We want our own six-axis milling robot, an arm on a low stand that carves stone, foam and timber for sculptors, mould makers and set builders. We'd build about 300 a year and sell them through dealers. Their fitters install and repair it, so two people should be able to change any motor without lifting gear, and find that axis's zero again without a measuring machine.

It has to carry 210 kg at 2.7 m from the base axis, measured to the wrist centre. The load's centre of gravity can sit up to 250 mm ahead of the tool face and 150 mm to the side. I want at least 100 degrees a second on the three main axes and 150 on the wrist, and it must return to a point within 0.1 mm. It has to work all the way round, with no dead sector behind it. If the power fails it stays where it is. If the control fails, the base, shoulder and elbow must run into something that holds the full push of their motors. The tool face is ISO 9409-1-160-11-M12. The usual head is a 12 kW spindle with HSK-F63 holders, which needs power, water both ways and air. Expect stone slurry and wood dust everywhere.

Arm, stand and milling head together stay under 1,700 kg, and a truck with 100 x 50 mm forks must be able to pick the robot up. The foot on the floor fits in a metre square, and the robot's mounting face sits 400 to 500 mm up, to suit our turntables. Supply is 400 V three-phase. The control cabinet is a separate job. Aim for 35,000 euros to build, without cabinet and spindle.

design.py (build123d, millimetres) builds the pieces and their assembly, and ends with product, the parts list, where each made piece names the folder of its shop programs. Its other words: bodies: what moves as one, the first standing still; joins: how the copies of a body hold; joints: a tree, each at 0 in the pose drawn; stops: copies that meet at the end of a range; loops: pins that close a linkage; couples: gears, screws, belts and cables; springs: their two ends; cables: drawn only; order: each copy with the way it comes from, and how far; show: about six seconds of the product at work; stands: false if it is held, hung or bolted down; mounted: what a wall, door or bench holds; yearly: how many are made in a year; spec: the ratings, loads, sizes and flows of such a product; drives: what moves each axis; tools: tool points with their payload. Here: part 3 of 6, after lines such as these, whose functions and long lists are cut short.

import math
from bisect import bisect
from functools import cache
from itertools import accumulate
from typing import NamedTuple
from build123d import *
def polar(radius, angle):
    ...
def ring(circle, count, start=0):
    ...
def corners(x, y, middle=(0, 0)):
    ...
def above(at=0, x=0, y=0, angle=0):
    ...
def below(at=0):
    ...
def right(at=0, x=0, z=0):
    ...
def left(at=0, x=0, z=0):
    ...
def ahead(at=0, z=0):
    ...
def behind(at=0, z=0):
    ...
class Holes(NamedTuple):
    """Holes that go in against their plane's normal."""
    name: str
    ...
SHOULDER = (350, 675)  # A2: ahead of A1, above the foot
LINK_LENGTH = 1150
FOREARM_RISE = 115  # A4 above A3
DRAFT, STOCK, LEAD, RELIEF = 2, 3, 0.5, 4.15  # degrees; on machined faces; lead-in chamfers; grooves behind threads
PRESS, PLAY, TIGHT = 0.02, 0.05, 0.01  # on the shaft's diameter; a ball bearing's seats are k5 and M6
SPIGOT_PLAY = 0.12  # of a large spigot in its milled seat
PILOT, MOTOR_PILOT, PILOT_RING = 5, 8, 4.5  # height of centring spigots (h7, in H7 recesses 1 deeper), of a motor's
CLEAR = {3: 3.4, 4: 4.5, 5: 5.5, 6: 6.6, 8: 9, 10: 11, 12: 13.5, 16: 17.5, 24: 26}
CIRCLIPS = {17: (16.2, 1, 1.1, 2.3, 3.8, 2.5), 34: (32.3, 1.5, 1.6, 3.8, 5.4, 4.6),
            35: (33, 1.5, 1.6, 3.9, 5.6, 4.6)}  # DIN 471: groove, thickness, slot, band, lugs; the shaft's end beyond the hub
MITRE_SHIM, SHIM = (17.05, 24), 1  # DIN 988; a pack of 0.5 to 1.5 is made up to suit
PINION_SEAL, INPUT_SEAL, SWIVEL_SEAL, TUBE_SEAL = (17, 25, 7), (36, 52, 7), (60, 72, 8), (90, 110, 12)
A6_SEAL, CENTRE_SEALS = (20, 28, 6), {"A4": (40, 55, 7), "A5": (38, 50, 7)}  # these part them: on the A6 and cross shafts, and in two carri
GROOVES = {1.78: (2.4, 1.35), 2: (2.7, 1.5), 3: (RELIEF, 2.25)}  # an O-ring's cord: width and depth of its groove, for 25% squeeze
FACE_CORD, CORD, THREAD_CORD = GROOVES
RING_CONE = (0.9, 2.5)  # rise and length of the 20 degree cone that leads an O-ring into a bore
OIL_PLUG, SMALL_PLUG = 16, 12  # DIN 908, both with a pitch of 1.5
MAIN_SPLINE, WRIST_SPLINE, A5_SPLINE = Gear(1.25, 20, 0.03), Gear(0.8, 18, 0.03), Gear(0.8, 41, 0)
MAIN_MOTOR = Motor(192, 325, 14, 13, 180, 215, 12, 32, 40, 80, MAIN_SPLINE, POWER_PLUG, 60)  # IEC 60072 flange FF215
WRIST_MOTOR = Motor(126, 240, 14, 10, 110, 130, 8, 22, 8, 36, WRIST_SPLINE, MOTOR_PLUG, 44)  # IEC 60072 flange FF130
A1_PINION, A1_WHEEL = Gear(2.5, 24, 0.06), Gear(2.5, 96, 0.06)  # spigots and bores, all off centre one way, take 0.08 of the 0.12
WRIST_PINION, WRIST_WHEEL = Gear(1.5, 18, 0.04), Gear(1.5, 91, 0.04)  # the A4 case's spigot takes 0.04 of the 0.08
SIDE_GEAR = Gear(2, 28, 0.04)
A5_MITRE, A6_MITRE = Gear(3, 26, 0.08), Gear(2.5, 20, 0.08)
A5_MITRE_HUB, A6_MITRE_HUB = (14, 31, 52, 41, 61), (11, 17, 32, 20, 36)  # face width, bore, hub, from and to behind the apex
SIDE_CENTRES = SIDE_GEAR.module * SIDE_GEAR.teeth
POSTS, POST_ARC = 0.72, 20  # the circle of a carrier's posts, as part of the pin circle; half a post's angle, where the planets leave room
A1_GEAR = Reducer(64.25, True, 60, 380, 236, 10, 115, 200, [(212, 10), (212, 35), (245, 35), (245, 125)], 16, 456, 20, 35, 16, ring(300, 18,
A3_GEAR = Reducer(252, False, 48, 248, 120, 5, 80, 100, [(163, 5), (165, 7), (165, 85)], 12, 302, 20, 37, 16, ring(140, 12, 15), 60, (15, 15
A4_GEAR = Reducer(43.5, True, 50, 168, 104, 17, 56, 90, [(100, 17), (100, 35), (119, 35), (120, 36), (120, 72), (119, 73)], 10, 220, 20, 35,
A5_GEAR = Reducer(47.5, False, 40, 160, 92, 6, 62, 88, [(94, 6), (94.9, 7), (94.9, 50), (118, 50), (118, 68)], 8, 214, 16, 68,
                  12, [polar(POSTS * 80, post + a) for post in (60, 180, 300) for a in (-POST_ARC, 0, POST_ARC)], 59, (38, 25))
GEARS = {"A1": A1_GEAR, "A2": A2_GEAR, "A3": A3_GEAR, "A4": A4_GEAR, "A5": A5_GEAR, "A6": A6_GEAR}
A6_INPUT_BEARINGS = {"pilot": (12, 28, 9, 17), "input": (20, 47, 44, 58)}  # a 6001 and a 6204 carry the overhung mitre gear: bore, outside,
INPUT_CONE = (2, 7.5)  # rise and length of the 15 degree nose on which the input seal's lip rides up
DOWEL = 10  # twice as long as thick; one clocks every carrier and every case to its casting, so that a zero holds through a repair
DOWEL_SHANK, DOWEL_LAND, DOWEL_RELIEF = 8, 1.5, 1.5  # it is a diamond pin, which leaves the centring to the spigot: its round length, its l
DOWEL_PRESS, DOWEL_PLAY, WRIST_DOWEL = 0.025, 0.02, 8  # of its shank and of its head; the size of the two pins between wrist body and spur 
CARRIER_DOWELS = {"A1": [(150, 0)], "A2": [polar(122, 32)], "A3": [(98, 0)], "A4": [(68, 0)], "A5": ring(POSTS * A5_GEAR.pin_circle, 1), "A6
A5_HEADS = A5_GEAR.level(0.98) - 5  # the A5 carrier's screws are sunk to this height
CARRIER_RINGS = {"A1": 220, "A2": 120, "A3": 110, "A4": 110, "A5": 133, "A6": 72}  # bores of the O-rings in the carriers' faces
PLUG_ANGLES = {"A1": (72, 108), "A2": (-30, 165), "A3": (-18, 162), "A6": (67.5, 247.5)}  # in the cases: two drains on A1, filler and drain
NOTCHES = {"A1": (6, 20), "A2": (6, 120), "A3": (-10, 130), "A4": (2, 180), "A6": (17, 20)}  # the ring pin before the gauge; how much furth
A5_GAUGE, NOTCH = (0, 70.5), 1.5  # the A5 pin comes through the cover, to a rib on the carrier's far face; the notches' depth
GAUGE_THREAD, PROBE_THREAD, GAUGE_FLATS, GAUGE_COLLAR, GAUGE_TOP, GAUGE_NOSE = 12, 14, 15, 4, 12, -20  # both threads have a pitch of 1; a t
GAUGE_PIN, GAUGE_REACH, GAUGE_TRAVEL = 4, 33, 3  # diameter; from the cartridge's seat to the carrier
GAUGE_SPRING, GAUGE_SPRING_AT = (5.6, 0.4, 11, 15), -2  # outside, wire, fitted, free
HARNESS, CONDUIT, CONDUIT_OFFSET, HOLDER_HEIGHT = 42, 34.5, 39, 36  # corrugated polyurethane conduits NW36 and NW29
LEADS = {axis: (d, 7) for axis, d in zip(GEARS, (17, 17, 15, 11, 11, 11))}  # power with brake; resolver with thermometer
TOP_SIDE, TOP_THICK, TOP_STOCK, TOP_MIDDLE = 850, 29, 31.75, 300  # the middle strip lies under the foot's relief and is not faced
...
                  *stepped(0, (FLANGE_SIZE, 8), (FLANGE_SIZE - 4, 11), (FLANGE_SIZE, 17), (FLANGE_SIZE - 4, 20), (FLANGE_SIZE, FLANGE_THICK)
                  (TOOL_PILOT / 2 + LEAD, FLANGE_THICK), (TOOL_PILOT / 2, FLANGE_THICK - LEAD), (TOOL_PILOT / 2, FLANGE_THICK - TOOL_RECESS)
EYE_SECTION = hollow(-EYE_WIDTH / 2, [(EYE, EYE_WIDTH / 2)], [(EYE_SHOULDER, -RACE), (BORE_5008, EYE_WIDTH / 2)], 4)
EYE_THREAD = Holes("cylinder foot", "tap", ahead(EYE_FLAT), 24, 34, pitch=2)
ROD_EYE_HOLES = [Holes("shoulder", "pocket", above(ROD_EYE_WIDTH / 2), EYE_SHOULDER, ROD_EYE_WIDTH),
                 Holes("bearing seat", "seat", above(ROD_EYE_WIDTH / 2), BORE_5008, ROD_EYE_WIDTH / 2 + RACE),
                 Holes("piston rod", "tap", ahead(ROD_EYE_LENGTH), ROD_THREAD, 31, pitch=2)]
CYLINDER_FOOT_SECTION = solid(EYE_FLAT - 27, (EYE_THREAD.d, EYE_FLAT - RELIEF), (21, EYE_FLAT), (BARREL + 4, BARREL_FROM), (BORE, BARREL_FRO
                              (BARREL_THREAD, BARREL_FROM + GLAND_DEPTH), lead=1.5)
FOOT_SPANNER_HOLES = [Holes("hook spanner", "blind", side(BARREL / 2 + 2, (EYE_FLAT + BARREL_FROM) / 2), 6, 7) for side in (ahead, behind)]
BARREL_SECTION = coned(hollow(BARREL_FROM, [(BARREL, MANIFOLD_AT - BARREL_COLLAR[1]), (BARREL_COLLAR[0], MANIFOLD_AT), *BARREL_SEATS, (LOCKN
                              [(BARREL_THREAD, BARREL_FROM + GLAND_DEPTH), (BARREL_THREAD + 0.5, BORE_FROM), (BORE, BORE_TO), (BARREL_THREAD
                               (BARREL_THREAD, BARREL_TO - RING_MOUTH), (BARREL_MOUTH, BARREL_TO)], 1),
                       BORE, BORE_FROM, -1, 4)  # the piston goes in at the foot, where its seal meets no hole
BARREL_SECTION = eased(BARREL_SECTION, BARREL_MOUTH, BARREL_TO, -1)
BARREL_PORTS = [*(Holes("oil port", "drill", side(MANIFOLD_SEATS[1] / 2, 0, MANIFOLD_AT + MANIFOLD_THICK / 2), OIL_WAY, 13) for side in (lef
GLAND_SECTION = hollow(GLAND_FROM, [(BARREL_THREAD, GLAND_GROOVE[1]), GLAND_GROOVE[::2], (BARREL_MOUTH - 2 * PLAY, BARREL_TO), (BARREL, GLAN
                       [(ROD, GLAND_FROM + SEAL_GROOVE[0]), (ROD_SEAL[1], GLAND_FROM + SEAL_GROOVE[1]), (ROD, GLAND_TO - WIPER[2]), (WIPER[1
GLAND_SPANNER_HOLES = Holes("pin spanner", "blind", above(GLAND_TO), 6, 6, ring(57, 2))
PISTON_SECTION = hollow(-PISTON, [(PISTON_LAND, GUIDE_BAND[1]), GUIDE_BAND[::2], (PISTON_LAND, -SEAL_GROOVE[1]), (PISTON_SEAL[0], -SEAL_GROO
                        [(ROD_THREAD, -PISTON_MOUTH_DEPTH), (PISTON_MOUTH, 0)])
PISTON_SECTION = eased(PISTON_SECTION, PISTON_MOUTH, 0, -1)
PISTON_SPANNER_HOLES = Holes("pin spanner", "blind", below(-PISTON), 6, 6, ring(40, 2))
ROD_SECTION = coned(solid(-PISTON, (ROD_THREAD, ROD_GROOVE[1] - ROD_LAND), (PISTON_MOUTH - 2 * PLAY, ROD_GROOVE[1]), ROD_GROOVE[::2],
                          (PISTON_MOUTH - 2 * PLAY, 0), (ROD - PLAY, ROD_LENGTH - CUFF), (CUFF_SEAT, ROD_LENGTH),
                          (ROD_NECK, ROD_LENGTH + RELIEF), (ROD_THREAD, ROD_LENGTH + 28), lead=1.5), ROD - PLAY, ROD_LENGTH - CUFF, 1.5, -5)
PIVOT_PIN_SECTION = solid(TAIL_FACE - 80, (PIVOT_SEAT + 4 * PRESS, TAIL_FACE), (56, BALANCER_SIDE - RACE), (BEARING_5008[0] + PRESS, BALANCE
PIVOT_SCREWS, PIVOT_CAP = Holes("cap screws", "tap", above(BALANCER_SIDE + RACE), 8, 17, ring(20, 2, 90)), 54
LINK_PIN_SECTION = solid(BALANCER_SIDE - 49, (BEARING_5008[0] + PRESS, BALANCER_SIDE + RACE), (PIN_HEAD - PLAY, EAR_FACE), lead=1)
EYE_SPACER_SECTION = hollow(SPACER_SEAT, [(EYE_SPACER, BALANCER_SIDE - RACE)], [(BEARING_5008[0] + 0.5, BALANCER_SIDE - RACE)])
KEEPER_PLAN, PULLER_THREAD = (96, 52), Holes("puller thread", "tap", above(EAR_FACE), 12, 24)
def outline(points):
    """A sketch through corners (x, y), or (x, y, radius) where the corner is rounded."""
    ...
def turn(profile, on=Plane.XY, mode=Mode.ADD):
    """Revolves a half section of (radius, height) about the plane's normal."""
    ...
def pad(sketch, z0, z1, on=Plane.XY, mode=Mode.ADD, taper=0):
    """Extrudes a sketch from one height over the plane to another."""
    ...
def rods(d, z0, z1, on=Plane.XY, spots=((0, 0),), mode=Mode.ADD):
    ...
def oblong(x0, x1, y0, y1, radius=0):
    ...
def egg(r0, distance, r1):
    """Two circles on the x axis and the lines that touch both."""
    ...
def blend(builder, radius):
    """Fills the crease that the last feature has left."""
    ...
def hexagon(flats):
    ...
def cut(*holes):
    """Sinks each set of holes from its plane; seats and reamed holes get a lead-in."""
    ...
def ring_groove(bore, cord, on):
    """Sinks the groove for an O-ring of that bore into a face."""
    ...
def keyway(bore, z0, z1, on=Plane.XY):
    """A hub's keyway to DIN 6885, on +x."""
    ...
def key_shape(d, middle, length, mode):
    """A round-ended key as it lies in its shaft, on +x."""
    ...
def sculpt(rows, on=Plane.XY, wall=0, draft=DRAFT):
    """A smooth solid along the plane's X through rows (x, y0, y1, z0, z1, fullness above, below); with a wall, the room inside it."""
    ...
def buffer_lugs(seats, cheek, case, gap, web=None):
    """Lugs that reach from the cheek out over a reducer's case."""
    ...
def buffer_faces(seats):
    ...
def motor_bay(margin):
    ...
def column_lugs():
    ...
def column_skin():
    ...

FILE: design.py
@cache
def column_room():
    with BuildPart() as room:
        add(sculpt(COLUMN_ROWS[:-1], right(), COLUMN_WALL))
        turn([(0, COLUMN_FOOT), (250, COLUMN_FOOT), (250, 402), (170, DECK + STOCK), (0, DECK + STOCK)], mode=Mode.SUBTRACT)
        rods(400, -300, 300, right(0, *SHOULDER), mode=Mode.SUBTRACT)
        add(column_lugs(), mode=Mode.SUBTRACT)  # the rear lug's root runs on inside, along the drum
        rods(110, TAIL_FACE - 96, 300, right(0, *PIVOT), mode=Mode.SUBTRACT)
        turn(TAIL_ROOM, right(0, *PIVOT))
        # the bay in which the A1 motor stands, open above the harness and the motor's plugs
        pad(outline([(135, -150, 30), (135, 150, 30), (-110, 150, 50), (-231, 60, 60), (-231, -70, 60), (-110, -150, 50)]), STOCK, 400, A1_SEAT)
        rods(EXIT_HOLE, -70, 70, HARNESS_EXIT)
    return room.part


@cache
def gear_chamber():
    with BuildPart() as room:
        turn(GEAR_CHAMBER)
        rods(36, 0, -36, A1_SEAT, MAIN_MOTOR.spots, Mode.SUBTRACT)
    return room.part


def make_column():
    with BuildPart() as column:
        add(column_skin())
        add([column_room(), gear_chamber()], mode=Mode.SUBTRACT)
        rods(500, 0, 10, below(COLUMN_FOOT), mode=Mode.SUBTRACT)
        pad(motor_bay(6), 0, 10, A1_SEAT, Mode.SUBTRACT)
        rods(300, 0, 10, right(CHEEK, *SHOULDER), mode=Mode.SUBTRACT)
        rods(150, 0, 10, right(TAIL_FACE, *PIVOT), mode=Mode.SUBTRACT)
        buffer_faces(A2_BUFFERS)
        cut(*COLUMN_HOLES.values())
    return column.part

@cache
def link_skin():
    with BuildPart() as skin:
        add(sculpt(LINK_ROWS, draft=4))
        add(sculpt(LINK_BAND, draft=4))
        blend(skin, 6)
        pad(outline(ARCH), 150, 420, right(), Mode.SUBTRACT)
        turn(SHOULDER_HUB, right())
        turn(ELBOW_HUB, right(0, LINK_LENGTH))
        blend(skin, 10)
        turn([(0, BALANCER_SIDE), (49, BALANCER_SIDE), (47, EAR_FACE + STOCK), (0, EAR_FACE + STOCK)], right(0, *EAR))
        cheek = pad(outline(INNER_CHEEK), 180, BALANCER_SIDE - 20, right(), Mode.PRIVATE)
        add(cheek.solid().fillet(6, cheek.edges().group_by(Axis.Y)[-1]))
        lug = pad(egg(58, 62, 36), -STOCK, STOP_SEAT, right(SHOULDER_FACE, *polar(A2_STOP - 62, A2_STOP_ANGLE)).rotated((0, -A2_STOP_ANGLE, 0)), Mode.PRIVATE)
        add(lug.solid().fillet(6, lug.edges().group_by(Axis.Y)[0]))
        turn([(0, -STOP_SEAT), (43, -STOP_SEAT), (40, STOCK), (0, STOCK)], LINK_HOLES["A3 stop"].on)
        turn([(0, -30), (26, -30), (20, 0, 6), (0, 0)], KNOB)
    return skin.part


@cache
def link_room():
    with BuildPart() as room:
        add(sculpt(LINK_ROWS[1:-2], wall=LINK_WALL, draft=4))
        pad(outline([(60, -230), (60, -188), (116, -135, 50), (116, 72, 50), (62, 118, 20), (62, 260), (900, 260), (900, -230)]), 150, 420, right(), Mode.INTERSECT)
        pad(outline([(40, 108), (72, 108, 20), (175, 280), (40, 280)]), 140, BALANCER_SIDE + EYE_SLOT / 2 + 18, right(), Mode.SUBTRACT)  # round the rod eye's slot
        pad(oblong(*WINDOWS["Link"][0]), 40, 160, ahead())  # the harness's way in
        pad(oblong(*WINDOWS["Elbow"][0]), 880, 960, ahead())  # and out
        scoop = pad(outline(SCOOP), SCOOP_FLOOR, 420, right(), Mode.PRIVATE)
        add(scoop.solid().fillet(14, scoop.edges().group_by(Axis.Y)[-1]))
    return room.part


def link_pockets():
    """The slot for the balancer's rod eye, and the oil rooms over both reducers."""
    with BuildPart() as pockets:
        pad(outline([(-160, 139), (62, 139, 45), (145, 280), (-160, 280)]), BALANCER_SIDE - EYE_SLOT / 2, BALANCER_SIDE + EYE_SLOT / 2, right())
        for seat in (LINK_HOLES["A2 spigot"], LINK_HOLES["A3 spigot"]):
            turn([(0, -18), (seat.d / 2 - 12, -18, 8), (seat.d / 2 - 4, 10), (0, 10)], seat.on)
    return pockets.solids()


def make_link_arm():
    with BuildPart() as link:
        add(link_skin())
        add(link_room(), mode=Mode.SUBTRACT)
        add(link_pockets(), mode=Mode.SUBTRACT)
        rods(SHOULDER_FACED, 0, 10, left(-SHOULDER_FACE), mode=Mode.SUBTRACT)
        rods(ELBOW_FACED, 0, 10, left(-ELBOW_FACE, LINK_LENGTH), mode=Mode.SUBTRACT)
        cut(*LINK_HOLES.values())
    return link.part


def hatch_plan(margin):
    x, y = (size / 2 + margin for size in HATCH_SIZE)
    return oblong(-x, x, -y, y, 12 + margin / 2)


@cache
def forearm_skin():
    with BuildPart() as skin:
        add(sculpt(FOREARM_ROWS, right()))
        add(sculpt(FOREARM_RIDGE, right()))
        blend(skin, 12)
        turn([(0, STOCK), (135, STOCK), (165, 70), (0, 70)], left(A3_MOTOR_FACE), Mode.SUBTRACT)
        turn(ELBOW_DRUM, right())
        turn([(0, -62), (110, -62), (WRIST_SIZE / 2, -46, 10), (WRIST_SIZE / 2, STOCK), (0, STOCK)], ahead(FOREARM_FRONT, FOREARM_RISE))
        add(buffer_lugs(A3_BUFFERS, right(ELBOW_CHEEK), A3_GEAR, A3_LUG_GAP, BUFFER_WEB))
        for on in TOP_PADS:
            pad(oblong(-24, 24, -48, 48, 10), -45, 0, on, taper=3)
        pad(hatch_plan(HATCH_RIM + 4), -30, STOCK, HATCH, taper=3)
        for on in (*SIDE_PADS, *(RETRACTOR_PAD.shift_origin(RETRACTOR_PAD.from_local_coords(foot)) for foot in RETRACTOR_FEET)):
            turn([(0, -40), (35, -40), (23, 0, 3), (0, 0)], on)
    return skin.part


@cache
def forearm_room():
    with BuildPart() as room:
        add(sculpt(FOREARM_ROWS, right(), FOREARM_WALL))
        pad(oblong(-200, 200, -200, 400), 25 - FOREARM_BACK, FOREARM_FRONT - 44, ahead(), Mode.INTERSECT)
        turn([(0, -20), (146, -20), (146, 76, 12), (0, 76)], right())
        turn([(0, -30), (142, -30, 10), (184, 70), (0, 70)], left(A3_MOTOR_FACE), Mode.SUBTRACT)
        turn([(0, -ELBOW_WALL - STOCK), (88, -ELBOW_WALL - STOCK), (110, 0), (0, 0)], right(ELBOW_CHEEK), Mode.SUBTRACT)
        turn(LUG_BACKING, LUG_BACKING_AT, Mode.SUBTRACT)
        for on in SIDE_PADS:
            turn(HOLDER_BACKING, on, Mode.SUBTRACT)
        for bore in (FOREARM_HOLES[name] for name in ("A3 seat", "seats", "spigot")):
            rods(bore.d - 2 * STOCK, -bore.depth - 10, 20, bore.on, bore.spots)
        pad(hatch_plan(0), -50, 20, HATCH)
    return room.part


def make_forearm():
    with BuildPart() as forearm:
        add(forearm_skin())
        add(forearm_room(), mode=Mode.SUBTRACT)
        for face in (behind(FOREARM_BACK, FOREARM_RISE), ahead(FOREARM_FRONT, FOREARM_RISE)):
            rods(400, 0, 10, face, mode=Mode.SUBTRACT)
        rods(334, 0, 10, right(ELBOW_CHEEK), mode=Mode.SUBTRACT)
        rods(264, 0, 10, left(A3_MOTOR_FACE), mode=Mode.SUBTRACT)
        pad(hatch_plan(HATCH_RIM + 6), 0, 10, HATCH, Mode.SUBTRACT)
        buffer_faces(A3_BUFFERS)
        cut(*FOREARM_HOLES.values())
    return forearm.part


@cache
def neck_skin():
    with BuildPart() as skin:
        add(sculpt(NECK_ROWS, right()))
        turn([(0, -STOCK), (100, -STOCK), (100, 4), (89, NECK_FLANGE + 1.5), (66, NECK_FLANGE + STOCK), (54, NECK_FLANGE + 12), (0, NECK_FLANGE + 12)], ahead(-NECK_LENGTH))
        turn([(0, -NECK_LEFT - STOCK), (NECK_HEAD / 2 - 2, -NECK_LEFT - STOCK), (NECK_HEAD / 2, 0), (NECK_HEAD / 2 - 2, 40, 20),
              (50, NECK_RIGHT + STOCK), (0, NECK_RIGHT + STOCK)], right())
        blend(skin, 8)
        pad(outline(NECK_MARK), -6, 24, Plane((4 - NECK_LENGTH, -100, 0), (0, 0, 1), (17.5, 11, 0)), Mode.SUBTRACT)
    return skin.part


@cache
def neck_room():
    with BuildPart() as room:
        turn(NECK_ROOM, ahead())
        rods(A5_GEAR.pilot - 2 * STOCK, -41, NECK_LEFT + 30, left())
        rods(CARTRIDGE_NOSE - 2 * STOCK, 0, NECK_RIGHT + 30, right())
    return room.part


def make_neck():
    with BuildPart() as neck:
        add(neck_skin())
        add(neck_room(), mode=Mode.SUBTRACT)
        for face in (behind(NECK_LENGTH), left(NECK_LEFT), right(NECK_RIGHT)):
            rods(210, 0, 10, face, mode=Mode.SUBTRACT)
        turn(bush(NECK_SEAT, 210, 0, 6), ahead(NECK_FLANGE - NECK_LENGTH), Mode.SUBTRACT)
        cut(*NECK_HOLES.values())
    return neck.part


@cache
def swivel_skin():
    with BuildPart() as skin:
        pad(egg(*ROUND_CHEEK), NECK_LEFT + FORK_GAP, LEFT_CHEEK + STOCK, left(), taper=1)
        pad(egg(*OVAL), NECK_RIGHT + FORK_GAP, RIGHT_CHEEK + STOCK, right(), taper=1)
        turn(SWIVEL_CONE, ahead())
        loft([left(y) * outline([(x, way * z, 10) for way in (1, -1) for x, z in half[::way]]) for y, half in SWIVEL_WEB.items()])
        rods(76, -NECK_LEFT - 10, NECK_RIGHT + 10, right(0, 2 * SIDE_CENTRES))
        turn([(0, NECK_LEFT + FORK_GAP - 1), (90, NECK_LEFT + FORK_GAP - 1), (92, LEFT_CHEEK + 10), (0, LEFT_CHEEK + 10)], left(), Mode.SUBTRACT)
    return skin.part


@cache
def swivel_room():
    with BuildPart() as room:
        turn(SWIVEL_ROOM, ahead())
        rods(CARTRIDGE_NOSE - 2 * STOCK, 15, RIGHT_CHEEK + 25, right(0, 2 * SIDE_CENTRES))
        turn([(0, 0), (21, 0, 6), (21, 83, 12), (0, 83)], left(0, 124))
    return room.part


def gear_pocket():
    with BuildSketch() as pocket:
        with Locations((SIDE_CENTRES, 0)):
            SlotCenterToCenter(2 * SIDE_CENTRES, 72)
    return pocket.sketch


def make_swivel_housing():
    with BuildPart() as swivel:
        add(swivel_skin())
        add(swivel_room(), mode=Mode.SUBTRACT)
        for face in (left(LEFT_CHEEK), right(RIGHT_CHEEK), ahead(SWIVEL_FRONT)):
            rods(400, 0, 10, face, mode=Mode.SUBTRACT)
        pad(gear_pocket(), SIDE_FLOOR, RIGHT_CHEEK, right(), Mode.SUBTRACT)
        cut(*SWIVEL_HOLES.values())
    return swivel.part


# ---------------------------------------------------------------- stand and connection box

def make_top_plate():
    with BuildPart() as plate:
        pad(oblong(-TOP_SIDE / 2, TOP_SIDE / 2, -TOP_SIDE / 2, TOP_SIDE / 2, 20), -TOP_THICK, 0)
        pad(oblong(-TOP_SIDE / 2, TOP_SIDE / 2, -TOP_MIDDLE / 2, TOP_MIDDLE / 2), 0, TOP_STOCK - TOP_THICK)
        rods(STAND_OPENING, -TOP_THICK, TOP_STOCK - TOP_THICK, mode=Mode.SUBTRACT)
        cut(*TOP_HOLES)
    return plate.part


def make_floor_plate():
    with BuildPart() as plate:
        pad(oblong(-FLOOR_SIDE / 2, FLOOR_SIDE / 2, -FLOOR_SIDE / 2, FLOOR_SIDE / 2, 30), 0, FLOOR_THICK)
        rods(STAND_OPENING, 0, FLOOR_THICK, mode=Mode.SUBTRACT)
        cut(*FLOOR_HOLES)
    return plate.part


def make_stand_wall():
    with BuildPart() as wall:
        pad(oblong(-STAND_SIDE / 2, STAND_SIDE / 2 - STAND_WALL, 0, WALL_HEIGHT), 0, STAND_WALL)
    return wall.part


def make_gusset():
    with BuildPart() as gusset:
        pad(outline(GUSSET), 0, STAND_WALL)
    return gusset.part


def make_connection_box():
    t, x, y, z = BOX_SHEET, BOX_WIDTH / 2, BOX_HEIGHT / 2, BOX_DEPTH
    side = [(x, 0, 2 * t), (x, z, 2 * t), (x - BOX_RETURN, z), (x - BOX_RETURN, z - t), (x - t, z - t, t), (x - t, t, t)]
    roof = [(y, 0, 2 * t), (y, z), (y - t, z), (y - t, t, t)]
    with BuildPart() as box:
        for half, on, length, wall, over in ((side, right(), y, x, t + BOX_GAP), (roof, ahead(), x, y, 0)):
            section = outline(half + [(-u, *rest) for u, *rest in half[::-1]])
            pad(section, 2 * t - length, length - 2 * t, on)
            pad(section & oblong(-wall, wall, 3 * t, z), over - length, length - over, on)  # the walls close the corners above the bends
        for (thread, *_), _, spots in BOX_GLANDS.values():
            rods(thread + GLAND_PLAY, 0, t, spots=spots, mode=Mode.SUBTRACT)
        cut(BOX_DRAIN)
        rods(CLEAR[6], 0, t, spots=BOX_SCREWS, mode=Mode.SUBTRACT)
        rods(CLEAR[8], 0, t, spots=EARTH_SCREWS, mode=Mode.SUBTRACT)
        rods(STANDOFF_HOLE, 0, t, above(0, *BOARD_AT), BOARD_SCREWS, Mode.SUBTRACT)
        rods(CLINCH_HOLE, z - t, z, spots=LID_SCREWS, mode=Mode.SUBTRACT)
    return box.part


def make_connector_plate():
    with BuildPart() as plate:
        with BuildSketch():
            RectangleRounded(BOX_WIDTH, BOX_HEIGHT, 4)
            with Locations(*LID_SCREWS):
                Circle(CLEAR[5] / 2, mode=Mode.SUBTRACT)
            with Locations(*POWER_SOCKETS):
                RectangleRounded(*POWER_CUTOUT, 2, mode=Mode.SUBTRACT)
        extrude(amount=LID_SHEET)
        cut(*LID_HOLES)
    return plate.part


def holed_sheet(plan, thickness, screw, spots):
    with BuildPart() as sheet:
        pad(plan, 0, thickness)
        rods(CLEAR[screw], 0, thickness, spots=spots, mode=Mode.SUBTRACT)
    return sheet.part


def make_plate_gasket():
    with BuildSketch() as frame:
        RectangleRounded(BOX_WIDTH, BOX_HEIGHT, 4)
        RectangleRounded(BOX_WIDTH - 2 * BOX_RETURN, BOX_HEIGHT - 16, 4, mode=Mode.SUBTRACT)
    return holed_sheet(frame.sketch, GASKET, 5, LID_SCREWS)


def make_resolver_board():
    with BuildPart() as board:
        with BuildSketch():
            Rectangle(*BOARD_SIZE[:2])
            with Locations(*BOARD_SCREWS):
                Circle(1.6, mode=Mode.SUBTRACT)
        extrude(amount=BOARD_SIZE[2])
    return board.part


# ---------------------------------------------------------------- stops and gauges

def make_trailing_stop():
    width, length, height = STOP_BLOCK
    with BuildPart() as stop:
        with BuildSketch():
            RectangleRounded(width - STOP_PLAY, length, STOP_CORNER)
        extrude(amount=height - STOP_PLAY)
        rods(STOP_PEG, 0, STOP_HEIGHT - STOP_SLEEVE[2])
        turn(solid(0, (STOP_SLEEVE[0], STOP_HEIGHT), lead=1))
    return stop.part


def make_stop_cover():
    with BuildPart() as cover:
        with BuildSketch():
            RectangleRounded(*STOP_COVER[:2], 10)
            SlotCenterToCenter(2 * STOP_TRAVEL, STOP_PEG + 2, rotation=90, mode=Mode.SUBTRACT)
            with Locations(*BASE_HOLES["cover"].spots):
                Circle(CLEAR[8] / 2, mode=Mode.SUBTRACT)
        extrude(amount=STOP_COVER[2])
    return cover.part


def make_stop_sleeve():
    bore, outside, length = STOP_SLEEVE
    return turned(hollow(0, [(outside, length)], [(bore - 0.5, length)], 2))  # drawn free: it is stretched over the peg


def make_stop_lug():
    with BuildPart() as lug:
        pad(outline(LUG_PLAN + [(x, -y, *r) for x, y, *r in LUG_PLAN[::-1]]), 0, STOP_LUG)
        rods(2 * A1_GEAR.rim[0][0] + 1, 0, STOP_LUG, mode=Mode.SUBTRACT)
        rods(CLEAR[16], 0, STOP_LUG, spots=LUG_SPOTS, mode=Mode.SUBTRACT)
    return lug.part


def make_stop_pin():
    return turned(STOP_PIN_SECTION)


def make_gauge_cartridge():
    with BuildPart() as cartridge:
        turn(GAUGE_SECTION)
        pad(hexagon(GAUGE_FLATS), GAUGE_NOSE, GAUGE_TOP, mode=Mode.INTERSECT)
    return cartridge.part


def make_gauge_pin():
    return turned(GAUGE_PIN_SECTION)


def coil(outside, wire, fitted):
    return turned(bush(outside - 2 * wire, outside, 0, fitted))


def make_gauge_spring():
    return coil(*GAUGE_SPRING[:3])


def make_gauge_cap():
    depth = GAUGE_TOP - GAUGE_COLLAR
    with BuildPart() as cap:
        turn(solid(0, (20, depth + 5), lead=0.8))
        rods(PROBE_THREAD, 0, depth, mode=Mode.SUBTRACT)
        pad(oblong(-12, 12, -1, 1), depth + 3, depth + 5, mode=Mode.SUBTRACT)
    return cap.part


# ---------------------------------------------------------------- gears and shafts

def flank(gear, tip=0):
    """Radii from root to tip, each with half the tooth's angle there."""
    pitch, pressure = gear.module * gear.teeth / 2, math.radians(20)
    base = pitch * math.cos(pressure)
    start = max(base, gear.root)
    half = (math.pi * gear.module / 2 - gear.backlash) / 2 / pitch + math.tan(pressure) - pressure
    radii = [start + (gear.tip + tip - start) * part for part in (0, 0.15, 0.4, 0.7, 1)]
    points = [(r, math.degrees(half - math.tan(a := math.acos(base / r)) + a)) for r in radii]
    return [(gear.root, points[0][1])] * (start > gear.root) + points


@cache
def toothed(gear):
    """Involute teeth; one is centred on +x."""
    points, pitch, edges = flank(gear), 360 / gear.teeth, []
    for k in range(gear.teeth):
        up, down = ([polar(r, k * pitch + way * a) for r, a in points] for way in (-1, 1))
        edges += [Edge.make_three_point_arc(*side[-5::2]) for side in (up, down)]
        edges += [Edge.make_line(*side[:2]) for side in (up, down) if len(points) > 5]
        edges += [Edge.make_line(up[-1], down[-1]), Edge.make_line(down[0], polar(gear.root, (k + 1) * pitch - points[0][1]))]
    return Face(Wire(edges))


def spline_socket(gear):
    """The corners of the broached hole that takes a toothed shaft end."""
    points = flank(gear._replace(backlash=-0.03), 0.2 * gear.module)[-5::2]
    points = [(gear.root + 0.3 * gear.module, points[0][1])] + points[1:]
    return [polar(r, k * 360 / gear.teeth + way * a) for k in range(gear.teeth) for way in (-1, 1) for r, a in points[::-way]]


def teeth(gear, z0, z1):
    """Cuts the gaps into a blank that has been turned to the tip circle."""
    with BuildSketch() as gaps:
        Circle(gear.tip + 1)
        add(toothed(gear), mode=Mode.SUBTRACT)
    pad(gaps.sketch, z0, z1, mode=Mode.SUBTRACT)


def turned(section):
    with BuildPart() as piece:
        turn(section)
    return piece.part


def diamond_section(d):
    """The pin's middle lies on z = 0: the shank below is r6, the head above f7."""
    return solid(-DOWEL, (d + DOWEL_PRESS, DOWEL_SHANK - DOWEL), (d - DOWEL_PLAY, DOWEL))


def diamond(d):
    """The four flats, which leave two lands that look along y."""
    x = d / 2 - DOWEL_RELIEF
    y = d / 2 * x / (x - DOWEL_LAND / 2)
    return outline([(x, 0), (0, y), (-x, 0), (0, -y)])


def make_diamond_pin(d):
    with BuildPart() as pin:
        turn(diamond_section(d))
        pad(oblong(-d, d, -d, d) - diamond(d), DOWEL_SHANK - DOWEL, DOWEL, mode=Mode.SUBTRACT)
    return pin.part


def make_cable_tube():
    return turned(CABLE_TUBE)


def make_a1_wheel():
    with BuildPart() as wheel:
        turn(A1_WHEEL_SECTION)
        teeth(A1_WHEEL, 0, A1_WHEEL_WIDTH)
        cut(A1_WHEEL_HOLES)
    return wheel.part


def make_a1_pinion():
    with BuildPart() as pinion:
        turn(A1_PINION_SECTION)
        teeth(A1_PINION, 0, A1_WHEEL_WIDTH + 2)
        pad(outline(spline_socket(MAIN_SPLINE)), 0, A1_PINION_WIDTH, mode=Mode.SUBTRACT)
    return pinion.part


def wrist_pinion(axis):
    with BuildPart() as pinion:
        turn(PINION_SECTIONS[axis])
        teeth(WRIST_PINION, *PINION_TEETH[axis])
        teeth(WRIST_SPLINE, PINION_END, PINION_END + SPLINE_LENGTH)
    return pinion.part


def make_a4_pinion():
    return wrist_pinion("A4")


def make_a5_pinion():
    return wrist_pinion("A5")


def spur_wheel(section, gear, width, bore=0):
    with BuildPart() as wheel:
        turn(section)
        teeth(gear, 0, width)
        if bore:
            keyway(bore, 0, max(z for _, z in section))
    return wheel.part


def make_a4_wheel():
    return spur_wheel(WHEEL_SECTIONS["A4"], WRIST_WHEEL, WHEELS["A4"][2], WHEELS["A4"][0])


def make_a5_wheel():
    return spur_wheel(WHEEL_SECTIONS["A5"], WRIST_WHEEL, WHEELS["A5"][2], WHEELS["A5"][0])


def make_side_gear():
    return spur_wheel(WHEEL_SECTIONS["side"], SIDE_GEAR, SIDE_GEAR_WIDTH, WHEELS["side"][0])


def make_idler_gear():
    return spur_wheel(IDLER_SECTION, SIDE_GEAR, SIDE_GEAR_WIDTH)


def make_idler_pin():
    return turned(IDLER_PIN_SECTION)


def make_cartridge():
    return turned(CARTRIDGE_SECTION)

def make_a5_spacer():
    return turned(A5_SPACER_SECTION)


def make_a6_spacer():
    return turned(A6_SPACER_SECTION)


def keyed_shaft(section, d, keys):
    with BuildPart() as shaft:
        turn(section)
        for middle in keys:
            key_shape(d, middle, KEY_LENGTHS[d], Mode.SUBTRACT)
    return shaft.part


def make_cross_shaft():
    return keyed_shaft(CROSS_SHAFT_SECTION, 17, CROSS_KEYS)


def make_a5_shaft():
    with BuildPart() as shaft:
        add(keyed_shaft(A5_SHAFT_SECTION, 35, A5_KEYS))
        teeth(A5_SPLINE, A5_SPLINE_FROM, A5_SHAFT_END)
    return shaft.part


def make_a6_shaft():
    with BuildPart() as shaft:
        add(keyed_shaft(A6_SHAFT_SECTION, 17, A6_KEYS))
        teeth(WRIST_SPLINE, A6_SHAFT_FROM, A6_SHAFT_FROM + A6_SPLINE)
    return shaft.part


def sleeve(section):
    with BuildPart() as piece:
        turn(section)
        pad(outline(spline_socket(WRIST_SPLINE)), 0, max(z for _, z in section), mode=Mode.SUBTRACT)
    return piece.part


def make_shaft_sleeve():
    return sleeve(SLEEVE_SECTION)


def make_a6_coupling():
    return sleeve(COUPLING_SECTION)


def make_shaft_tube():
    return turned(bush(SHAFT_TUBE[0] - 2 * SHAFT_TUBE[1], SHAFT_TUBE[0], 0, SHAFT_TO - SHAFT_FROM - 2 * SLEEVE_LENGTH))


def make_shaft_spring():
    return coil(*SHAFT_SPRING[:3])


# ---------------------------------------------------------------- wrist housings, covers and flange

def drilled(section, holes):
    with BuildPart() as piece:
        turn(section)
        cut(*holes)
    return piece.part


def make_wrist_body():
    with BuildPart() as body:
        turn(BODY_SECTION)
        turn(BODY_ROOM, mode=Mode.SUBTRACT)
        cut(*BODY_HOLES.values())
    return body.part


def make_spur_housing():
    with BuildPart() as housing:
        turn(SPUR_SECTION)
        ring_groove(SPUR_RING, FACE_CORD, below(BODY_FRONT))
        cut(*SPUR_HOLES.values())
    return housing.part


def make_a5_cover():
    return drilled(A5_COVER_SECTION, A5_COVER_HOLES)


def make_tool_flange():
    return drilled(FLANGE_SECTION, FLANGE_HOLES)


def cover_notch():
    with BuildSketch() as notch:
        SlotCenterPoint((7, 0), (0, 0), COVER_NOTCH[0])
    return notch.sketch


def make_side_cover():
    (r0, distance, r1), (width, depth) = COVER_RING, GROOVES[FACE_CORD]
    with BuildPart() as cover:
        pad(egg(*COVER_OVAL), 0, SIDE_COVER)
        fillet(cover.edges().group_by(Axis.Z)[-1], COVER_EDGE)
        pad(egg(r0 + width / 2, distance, r1 + width / 2) - egg(r0 - width / 2, distance, r1 - width / 2), 0, depth, mode=Mode.SUBTRACT)
        cut(SIDE_COVER_HOLES)
        for notch in COVER_NOTCHES:
            pad(cover_notch(), 0, -COVER_NOTCH[1], above(SIDE_COVER, *notch), Mode.SUBTRACT)
    return cover.part


def make_pressure_ring():
    with BuildPart() as piece:
        turn(bush(*PRESSURE_RING, 0, KEEPER))
        rods(CLEAR[16], 0, KEEPER, spots=A3_GEAR.carrier_spots, mode=Mode.SUBTRACT)
    return piece.part


def cable_way():
    """An opening that guides the harness, at its origin, and the conduit beside it."""
    return egg(HARNESS / 2 + 0.5, CONDUIT_OFFSET, CONDUIT / 2 + 0.5)


def window_grommet(name):
    (y0, y1, z0, z1, corner), (_, y, z), angle = WINDOWS[name]
    with BuildPart() as grommet:
        pad(oblong(y0 - 2, y1 + 2, z0 - 2, z1 + 2, corner + 2), 0, GROMMET)  # drawn free: the window squeezes it shut
        pad(cable_way(), 0, GROMMET, above(0, y, z, angle), Mode.SUBTRACT)
        pad(oblong(y - 0.5, y + 0.5, z, z1 + 3), 0, GROMMET, mode=Mode.SUBTRACT)
    return grommet.part


def make_link_grommet():
    return window_grommet("Link")


def make_elbow_grommet():
    return window_grommet("Elbow")


def clamp_opening(margin=0):
    width, height, corner = CLAMP_OPENING
    return oblong(-width / 2 - margin, width / 2 + margin, -height / 2 - margin, height / 2 + margin, corner + margin)


def make_clamp_jaw():
    with BuildPart() as jaw:
        pad(outline(JAW_PLAN + [(-x, *rest) for x, *rest in JAW_PLAN[::-1]]) - clamp_opening(), -JAW_THICK / 2, JAW_THICK / 2)
        cut(*JAW_HOLES)
    return jaw.part


def make_clamp_insert():
    """Drawn free. Each lead is laid in through a slit."""
    (x, y), reach = CLAMP_HARNESS, CLAMP_OPENING[1]
    leads = [(d, spot) for axis, spots in CLAMP_LEADS.items() for d, spot in zip(LEADS[axis], spots)]
    with BuildPart() as insert:
        with BuildSketch():
            add(clamp_opening(INSERT_SQUEEZE))
            for d, spot in [(HARNESS, CLAMP_HARNESS), (CONDUIT, CLAMP_CONDUIT), *leads]:
                with Locations(spot):
                    Circle(d / 2, mode=Mode.SUBTRACT)
            add([oblong(x, CLAMP_CONDUIT[0], y - 7, y + 7), oblong(x - 0.5, x + 0.5, -reach, y)], mode=Mode.SUBTRACT)
            add([oblong(u - 0.5, u + 0.5, v, reach) for _, (u, v) in leads], mode=Mode.SUBTRACT)
        extrude(amount=GROMMET)
    return insert.part


def make_conduit_arm():
    with BuildPart() as arm:
        pad(outline([(-x, *rest) for x, *rest in ARM_PLAN] + ARM_PLAN[::-1]), 0, ARM_THICK)
        cut(*ARM_HOLES)
    return arm.part


def make_hatch_cover():
    with BuildPart() as cover:
        add(holed_sheet(hatch_plan(HATCH_RIM), LID_SHEET, 6, HATCH_SCREWS))
        cut(*HATCH_GLANDS)
    return cover.part


def make_hatch_gasket():
    return holed_sheet(hatch_plan(HATCH_RIM) - hatch_plan(0), GASKET, 6, HATCH_SCREWS)


def make_spindle_bracket():
    with BuildPart() as bracket:
        with BuildSketch():
            RectangleRounded(*BRACKET[:2], BRACKET_CORNER)
        extrude(amount=BRACKET[2])
        turn([(0, -PILOT), (TOOL_PILOT / 2 - PLAY / 2 - LEAD, -PILOT), (TOOL_PILOT / 2 - PLAY / 2, LEAD - PILOT), (TOOL_PILOT / 2 - PLAY / 2, 0), (0, 0)])
        cut(*BRACKET_HOLES)
    return bracket.part


# ---------------------------------------------------------------- balancer

def make_cylinder_eye():
    with BuildPart() as eye:
        turn(EYE_SECTION)
        pad(oblong(EYE_FLAT, EYE, -EYE, EYE), -EYE_WIDTH, EYE_WIDTH, mode=Mode.SUBTRACT)
        cut(EYE_THREAD)
    return eye.part


def rod_eye_plan():
    with BuildSketch() as plan:
        Circle(ROD_EYE / 2)
        add(oblong(0, ROD_EYE_LENGTH, -ROD_EYE_WIDTH / 2, ROD_EYE_WIDTH / 2, 3))
        fillet(plan.vertices().filter_by_position(Axis.X, 30, 45), 20)
    return plan.sketch


def make_rod_eye():
    with BuildPart() as eye:
        pad(rod_eye_plan(), -ROD_EYE_WIDTH / 2, ROD_EYE_WIDTH / 2)
        cut(*ROD_EYE_HOLES)
    return eye.part


def make_cylinder_foot():
    return drilled(CYLINDER_FOOT_SECTION, FOOT_SPANNER_HOLES)


def make_barrel():
    return drilled(BARREL_SECTION, BARREL_PORTS)


def make_gland():
    return drilled(GLAND_SECTION, [GLAND_SPANNER_HOLES])


def make_piston():
    return drilled(PISTON_SECTION, [PISTON_SPANNER_HOLES])


def make_piston_rod():
    return turned(ROD_SECTION)


def make_manifold():
    with BuildPart() as manifold:
        pad(outline(MANIFOLD), 0, MANIFOLD_THICK)
        cut(*MANIFOLD_HOLES.values())
        for d, z in zip(MANIFOLD_SEATS, (0, MANIFOLD_STEP)):
            turn([(0, z), (d / 2 + RING_CONE[0], z), (d / 2, z + RING_CONE[1]), (0, z + RING_CONE[1])], mode=Mode.SUBTRACT)
    return manifold.part


def make_pivot_pin():
    return drilled(PIVOT_PIN_SECTION, [PIVOT_SCREWS])


def make_link_pin():
    return drilled(LINK_PIN_SECTION, [PULLER_THREAD])


def make_eye_spacer():
    return turned(EYE_SPACER_SECTION)


def make_pivot_cap():
    with BuildPart() as cap:
        rods(PIVOT_CAP, 0, KEEPER)
        rods(CLEAR[8], 0, KEEPER, spots=PIVOT_SCREWS.spots, mode=Mode.SUBTRACT)
    return cap.part


def make_pin_keeper():
    with BuildPart() as keeper:
        with BuildSketch():
            SlotOverall(*KEEPER_PLAN)
            with Locations(*LINK_HOLES["keeper"].spots):
                Circle(CLEAR[8] / 2, mode=Mode.SUBTRACT)
        extrude(amount=KEEPER)
    return keeper.part


# ---------------------------------------------------------------- bought: cycloidal reducers

def radial(radius, angle, height):
    return Plane((*polar(radius, angle), height), (0, 0, 1), (*polar(1, angle), 0))


def oil_ports(axis):
    """Tapped holes in a case's rim; those of A1 lie low, in its scallops."""
    g = GEARS[axis]
    outside = max(r for r, _ in g.rim)
    seat = g.circle / 2 - 2 if axis == "A1" else outside - 4
    thread = SMALL_PLUG if axis == "A6" else OIL_PLUG
    return [Holes("oil plug", "tap", radial(seat, a, g.ports), thread, 14, above=outside + 1 - seat, pitch=1.5) for a in PLUG_ANGLES.get(axis, ())]


def gauge_angle(axis):
    return (NOTCHES[axis][0] + 0.5) * 360 / GEARS[axis].pins


def gauge_ports(axis):
    """The gauge's pin passes between two ring pins and between the discs."""
    if axis not in NOTCHES:
        return []
    g = GEARS[axis]
    return [Holes("gauge cartridge", "tap", radial(g.rib + GAUGE_REACH, gauge_angle(axis), g.level(0.545)), GAUGE_THREAD, 10, above=30, pitch=1)]


def carrier_holes(g):
    if g is A5_GEAR:
        return Holes("carrier screws", "drill", below(), CLEAR[g.carrier_screw], g.length, g.carrier_spots)
    return Holes("carrier screws", "tap", below(), g.carrier_screw, {16: 28, 10: 16, 8: 14}[g.carrier_screw] + 2 * (g is A1_GEAR), g.carrier_spots)


def case_dowels(axis):
    """The A5 case lies between the swivel housing and the cover that carries its gauge, and has a dowel to each."""
    g = GEARS[axis]
    faces = [below(LEFT_CHEEK - NECK_LEFT), above(g.face, angle=180)] if axis == "A5" else [above(g.face)]
    return [Holes("dowel", "ream", face, DOWEL, DOWEL + 3, [g.dowel]) for face in faces]


def make_reducer_case(axis):
    g = GEARS[axis]
    spigot, head = g.spigot / 2 - SPIGOT_PLAY / 2, 1.5 * g.screw + 1.5
    with BuildPart() as case:
        turn([(g.race, g.nose), *g.rim, (spigot, g.face), (spigot, g.length + PILOT - 1), (spigot - 1, g.length + PILOT), (g.race, g.length + PILOT),
              (g.race, g.level(0.8)), (g.pin_circle / 2, g.level(0.8)), (g.pin_circle / 2, g.level(0.29)), (g.race, g.level(0.29))])
        for port in oil_ports(axis):
            rods(port.d - 4, 0, -g.pin_circle / 2, port.on, mode=Mode.SUBTRACT)  # oil way into the gear room
        for port in gauge_ports(axis):
            rods(20, 0, -18, port.on)
            turn(solid(-GAUGE_REACH, (GAUGE_PIN + 1, GAUGE_NOSE - GAUGE_TRAVEL - 2), (GAUGE_THREAD - 1, 0), lead=0), port.on, Mode.SUBTRACT)
        rods(g.pin, g.level(0.3), g.level(0.79), spots=ring(g.pin_circle, g.pins))
        rods(CLEAR[g.screw], 0, g.length, spots=g.spots, mode=Mode.SUBTRACT)
        if axis == "A1":
            with BuildSketch(above(g.heads)):
                with PolarLocations(g.circle / 2 + 17, g.screws):
                    RectangleRounded(36, 36, 10)
            extrude(amount=42, mode=Mode.SUBTRACT)
        if axis in ("A2", "A3"):
            rods(head, 0, g.heads, spots=g.spots, mode=Mode.SUBTRACT)
            with BuildSketch(above(g.heads - 14)):
                with PolarLocations(g.circle / 2 + 12, g.screws, 180 / g.screws):
                    Rectangle(20, 10)
            extrude(amount=14, mode=Mode.SUBTRACT)
        if axis == "A4":
            rods(CLEAR[8], 0, g.length, spots=WRIST_TIES, mode=Mode.SUBTRACT)
        for port in oil_ports(axis) + gauge_ports(axis):
            rods(port.d + 9.5, 0, port.above, port.on, mode=Mode.SUBTRACT)
            cut(port)
        cut(*case_dowels(axis))
        ring_groove(g.case_ring, CORD, above(g.face))
    return case.part


def posts(g, room=0):
    """The three posts that join a carrier's two sides, between its planet wheels."""
    middle, width, crank = POSTS * g.pin_circle / 2, 0.12 * g.pin_circle, g.crank_circle / 2
    clear = crank - g.sun / 2 + width / 2 + 1
    half = min(POST_ARC, 60 - math.degrees(math.acos((crank ** 2 + middle ** 2 - clear ** 2) / (2 * crank * middle))))
    with BuildSketch() as sketch:
        for angle in (60, 180, 300):
            SlotArc(Edge.make_three_point_arc(*[polar(middle, angle + a) for a in (-half, 0, half)]), width + 2 * room)
    return sketch.sketch


def make_reducer_carrier(axis):
    g = GEARS[axis]
    pilot, (near, far) = g.pilot / 2 - PLAY / 2, (d + 2 * PLAY for d in g.centre)
    with BuildPart() as carrier:
        turn([(near / 2, 0), (pilot - 8, 0), (pilot - 8, -PILOT), (pilot - 1, -PILOT), (pilot, 1 - PILOT), (pilot, 0), (g.journal, 0),
              (g.journal, g.level(0.3)), (near / 2, g.level(0.3))])
        if g is A4_GEAR:
            turn(bush(near, 2 * g.rim[0][0], 0, g.nose - 1))
        pad(posts(g), g.level(0.3), g.level(0.79))
        turn(bush(far, 2 * g.journal, g.level(0.79), g.level(0.98)))
        rods(g.cam / 2 + PLAY, g.level(0.2), g.length, spots=ring(g.crank_circle, 3), mode=Mode.SUBTRACT)
        cut(carrier_holes(g), Holes("dowel", "ream", below(), DOWEL, DOWEL + 2, [(x, -y) for x, y in CARRIER_DOWELS[axis]]))
        if axis in CENTRE_SEALS:
            _, outside, width = CENTRE_SEALS[axis]
            cut(Holes("centre seal", "seat", below(), outside, width + 1))
        if axis == "A5":
            rods(19.5, A5_HEADS, g.length, spots=g.carrier_spots, mode=Mode.SUBTRACT)
            half = [(10, 4), (4, 0), (NOTCH, 0)]
            rib = outline([*half, (0, NOTCH), *((-x, y) for x, y in half[::-1])])
            pad(rib, A5_GAUGE[1] - 2.5, A5_GAUGE[1] + 2.5, left(0, 0, g.length + A5_DOME - GAUGE_REACH))
        else:
            half = [(POSTS * g.pin_circle / 2, 10), (g.rib - 3, 10), (g.rib, 4), (g.rib, NOTCH)]
            rib = outline([*half, (g.rib - NOTCH, 0), *((x, -y) for x, y in half[::-1])])
            pad(rib, g.level(0.49), g.level(0.6), above(angle=gauge_angle(axis) + NOTCHES[axis][1]))
        if axis == "A6":
            _, outside, _, end = A6_INPUT_BEARINGS["input"]
            rods(outside + 8, g.level(0.98), end)
            for _, outside, z0, z1 in A6_INPUT_BEARINGS.values():
                turn(solid(z0 - 3, (outside - 6, z0), (outside, z1), lead=0), mode=Mode.SUBTRACT)
        ring_groove(CARRIER_RINGS[axis], CORD, below())
    return carrier.part

def make_cycloid_disc(g):
    """One lobe fewer than the ring has pins; drawn as it stands with its cranks toward +y."""
    def rim_point(t):
        crank = g.pins * t + 90
        pin = Vector(*polar(g.pin_circle / 2, t)) - Vector(*polar(g.throw, crank))
        normal = Vector(*polar(g.pin_circle / 2, t)) - Vector(*polar(g.throw * g.pins, crank))
        return pin - normal.normalized() * (g.pin / 2 + 0.2)

    count = 8 * (g.pins - 1)
    with BuildPart() as disc:
        with BuildSketch():
            with BuildLine():
                for lobe in range(0, count, 8):
                    Spline(*[rim_point((lobe + k / 2) * 360 / count) for k in range(17)])
            make_face()
            Circle(max(g.sun, *g.centre) / 2 + g.throw + 1, mode=Mode.SUBTRACT)
            add(posts(g, g.throw + 0.5), mode=Mode.SUBTRACT)
            with Locations(*ring(g.crank_circle, 3)):
                Circle(g.cam / 2 + PLAY, mode=Mode.SUBTRACT)
        extrude(amount=g.level(0.48) - g.level(0.31))
    return disc.part


def make_reducer_crank(g):
    with BuildPart() as crank:
        rods(g.cam / 2, g.level(0.21), g.level(0.97))
        rods(g.cam, g.level(0.31), g.level(0.48), spots=[(0, g.throw)])
        rods(g.crank_circle - g.sun - 0.2, g.level(0.49), g.level(0.6))
        rods(g.cam, g.level(0.61), g.level(0.78), spots=[(0, -g.throw)])
    return crank.part


def ball_race(bore, outside, z0, z1):
    """A reducer's ball bearing, as one piece."""
    inner, outer = (bore + PLAY) / 2, outside / 2
    race, middle, ball = (outer - inner) / 4, (z0 + z1) / 2, min(outer - inner, z1 - z0) / 4
    return turned([(inner, z0), (inner + race, z0), (inner + race, middle - ball / 2), (inner + 2 * race, middle - ball), (outer - race, middle - ball / 2),
                   (outer - race, z0), (outer, z0), (outer, z1), (outer - race, z1), (outer - race, middle + ball / 2), (inner + 2 * race, middle + ball),
                   (inner + race, middle + ball / 2), (inner + race, z1), (inner, z1)])


def make_main_bearing(g):
    return ball_race(2 * g.journal, 2 * g.race, g.level(0.11), g.level(0.29))


def make_reducer_input(axis):
    g = GEARS[axis]
    z0, z1 = g.level(0.3) + PLAY, g.level(0.79) - PLAY
    with BuildPart() as gear:
        rods(g.centre[0], g.level(0.1), z0)
        rods(g.sun - 0.2, z0, z1)
        rods(g.centre[1], z1, g.level(0.97))
        if axis == "A1":
            seat = A1_WHEEL_AT - BASE_HEIGHT
            rods(A1_WHEEL_BORE - PLAY, g.level(0.97), seat + A1_WHEEL_WEB)
            rods(152, seat - 14, seat)
            rods(TUBE_SEAL[0] + 2, 0, seat + A1_WHEEL_WEB, mode=Mode.SUBTRACT)
            cut(A1_INPUT_HOLES)
        elif axis in ("A2", "A3"):
            mouth = MAIN_MOTOR.shoulder - (CHEEK - CUP_FLOOR if axis == "A2" else ELBOW_CHEEK + A3_MOTOR_FACE)
            floor = mouth + MAIN_MOTOR.reach - MAIN_MOTOR.shoulder
            turn(coned(solid(mouth, (INPUT_SEAL[0], max(floor + 2, -1)), lead=0), INPUT_SEAL[0], mouth, *INPUT_CONE))
            rods(g.centre[1], floor, z1)
            pad(outline(spline_socket(MAIN_SPLINE)), mouth, floor, mode=Mode.SUBTRACT)
        elif axis == "A4":
            bore, _, _, length = WHEELS["A4"]
            end = g.length + SPUR_FRONT - BODY_FRONT
            rods(bore, z1, g.length)
            rods(bore + 8, g.length, end - length)
            rods(bore + PRESS, end - length, end)
            rods(43, 0, end, mode=Mode.SUBTRACT)
            key_shape(bore, end - length / 2, KEY_LENGTHS[bore], Mode.ADD)
        elif axis == "A5":
            start, end = (z - NECK_LEFT for z in A5_MITRE_HUB[3:])
            (groove, clip, _), tip = clip_groove(34, start, -1), start - CIRCLIPS[34][5]
            turn(solid(tip, (2 * A5_SPLINE.tip, clip), (groove, start), (2 * A5_SPLINE.tip, end), (g.centre[0], z0)))
            teeth(A5_SPLINE, tip, end)
        else:
            _, bore, _, start, end = A6_MITRE_HUB
            apex = g.face + SWIVEL_FRONT - 2 * SIDE_CENTRES
            rods(bore + PRESS, apex - end - SHIM, apex - start)
            collar = A6_INPUT_BEARINGS["input"][3]
            rods(g.centre[1] + 5, collar, apex - end - SHIM)
            rods(g.centre[1], z1, collar)
            key_shape(bore, apex - (start + end) / 2, KEY_LENGTHS[bore], Mode.SUBTRACT)
    return gear.part


def mitre_gear(gear, hub, spline=None):
    """Straight bevel teeth at 45 degrees; the apex is the origin, and one tooth is centred on +x."""
    width, bore, boss, front, back = hub
    cone, m = gear.module * gear.teeth / math.sqrt(2), gear.module
    toe = 1 - width / cone

    def at(height, part=1):
        return part * (cone + height) / math.sqrt(2), part * (cone - height) / math.sqrt(2)

    virtual = gear._replace(teeth=gear.teeth * math.sqrt(2))
    side = [(r - cone, (180 / virtual.teeth - a) * math.sqrt(2)) for r, a in flank(virtual, 0.3 * m)]
    side = [(h, at(h)[0] * math.sin(math.radians(a))) for h, a in side]
    gap = [(h, -y) for h, y in side] + side[::-1]
    sections = [Wire.make_polygon([(at(h, part)[0], y * part, at(h, part)[1]) for h, y in gap]) for part in (toe - 0.08, 1.08)]
    with BuildPart() as mitre:
        turn([(bore / 2, front), (at(-2 * m, toe)[0], front), at(-2 * m, toe), at(m, toe), at(m), at(-2.4 * m), (boss / 2, at(-2.4 * m)[1] + 2),
              (boss / 2, back - 3), (boss / 2 - 3, back), (bore / 2, back)])
        tool = Solid.make_loft(sections, ruled=True)
        add([tool.rotate(Axis.Z, (k + 0.5) * 360 / gear.teeth) for k in range(gear.teeth)], mode=Mode.SUBTRACT)
        if spline:
            pad(outline(spline_socket(spline)), 0, back, mode=Mode.SUBTRACT)
        else:
            keyway(bore, 0, back)
    return mitre.part


def make_a5_mitre():
    return mitre_gear(A5_MITRE, A5_MITRE_HUB, A5_SPLINE)


def make_a6_mitre():
    return mitre_gear(A6_MITRE, A6_MITRE_HUB)


# ---------------------------------------------------------------- bought: servo motors

def motor_inside(m):
    """Bore, outside, from and to of what the housing holds."""
    back, room = m.cap - m.length, round(0.8 * m.side)
    return {"stator": (0.5 * m.side, room, back + 72, -30), "brake": (m.shaft + 1, room, back + 34, back + 66), "bearing": (m.shaft + PLAY, 2 * m.shaft, -22, -6),
            "resolver": (m.shaft + 1, 2 * m.shaft, 6 - m.length, 26 - m.length), "seal": (m.shaft, 1.5 * m.shaft, -5, 2)}


def pilot_ring(m):
    return round(m.pilot - 2 * GROOVES[CORD][1])


def make_motor_housing(m):
    half, back, notch = m.side / 2, m.cap - m.length, m.spots[0][0] - 1.1 * m.screw
    room = motor_inside(m)["stator"][1]
    with BuildPart() as housing:
        with BuildSketch(above(back)):
            Rectangle(m.side, m.side)
            with Locations(*corners(notch + 30, notch + 30)):
                RectangleRounded(60, 60, 1.1 * m.screw, mode=Mode.SUBTRACT)
        extrude(amount=-back)
        pad(oblong(-half, half, -half, half, 0.14 * m.side), -m.flange, 0)
        for seam in (-30, back + 100, back + 42, back + 12):
            pad(oblong(-half, half, -half, half) - oblong(1 - half, half - 1, 1 - half, half - 1), seam, seam + 1.5, mode=Mode.SUBTRACT)
        turn([(0, -m.length), (0.4 * m.side, -m.length, 8), (0.41 * m.side, back), (0, back)])
        for spot in corners(0.44 * m.side, 0.23 * m.side):  # the heads of its tie screws
            rods(m.screw, 0, -5, above(back, *spot))
            pad(hexagon(m.screw / 2), -2, -5, above(back, *spot), Mode.SUBTRACT)
        turn([(0, 0), (m.pilot / 2 - PLAY / 2, 0), (m.pilot / 2 - PLAY / 2, MOTOR_PILOT - LEAD), (m.pilot / 2 - LEAD, MOTOR_PILOT), (0, MOTOR_PILOT)])
        turn(bush(pilot_ring(m), m.pilot, PILOT_RING - GROOVES[CORD][0] / 2, PILOT_RING + GROOVES[CORD][0] / 2), mode=Mode.SUBTRACT)
        for (x, y, z), plug in zip(m.sockets, m.plugs):
            r = plug.thread / 2 + 1.5
            pad(oblong(x - r, x + r, half - 8, y + r, 0.75 * r), z, z + 34)
            rods(plug.thread, z - 10, z, spots=[(x, y)])
        turn([(0, 4 - m.length), (m.shaft, 4 - m.length), (m.shaft, back + 32), (room / 2, back + 32), (room / 2, -24), (m.shaft, -24), (m.shaft, -6),
              (0.75 * m.shaft, -6), (0.75 * m.shaft, MOTOR_PILOT), (0, MOTOR_PILOT)], mode=Mode.SUBTRACT)
        rods(CLEAR[m.screw], -m.flange, 0, spots=m.spots, mode=Mode.SUBTRACT)
    return housing.part


def make_motor_rotor(m):
    bore, _, z0, z1 = motor_inside(m)["stator"]
    with BuildPart() as rotor:
        rods(m.shaft, 6 - m.length, m.shoulder)
        rods(bore - 2, z0 + 10, z1 - 10)
        rods(2 * m.spline.tip, m.shoulder, m.reach)
        teeth(m.spline, m.shoulder, m.reach)
        if m is not WRIST_MOTOR:
            cut(ROTOR_THREAD)
    return rotor.part


def make_motor_plug(plug):
    bore, r, end = plug.thread / 2, plug.outside / 2, plug.length
    return turned([(bore, 0), (r, 0), (r, 18), (r - 1, 19), (r - 1, end - 8), (r - 4.5, end), (0, end), (0, 10.5), (bore, 10.5)])
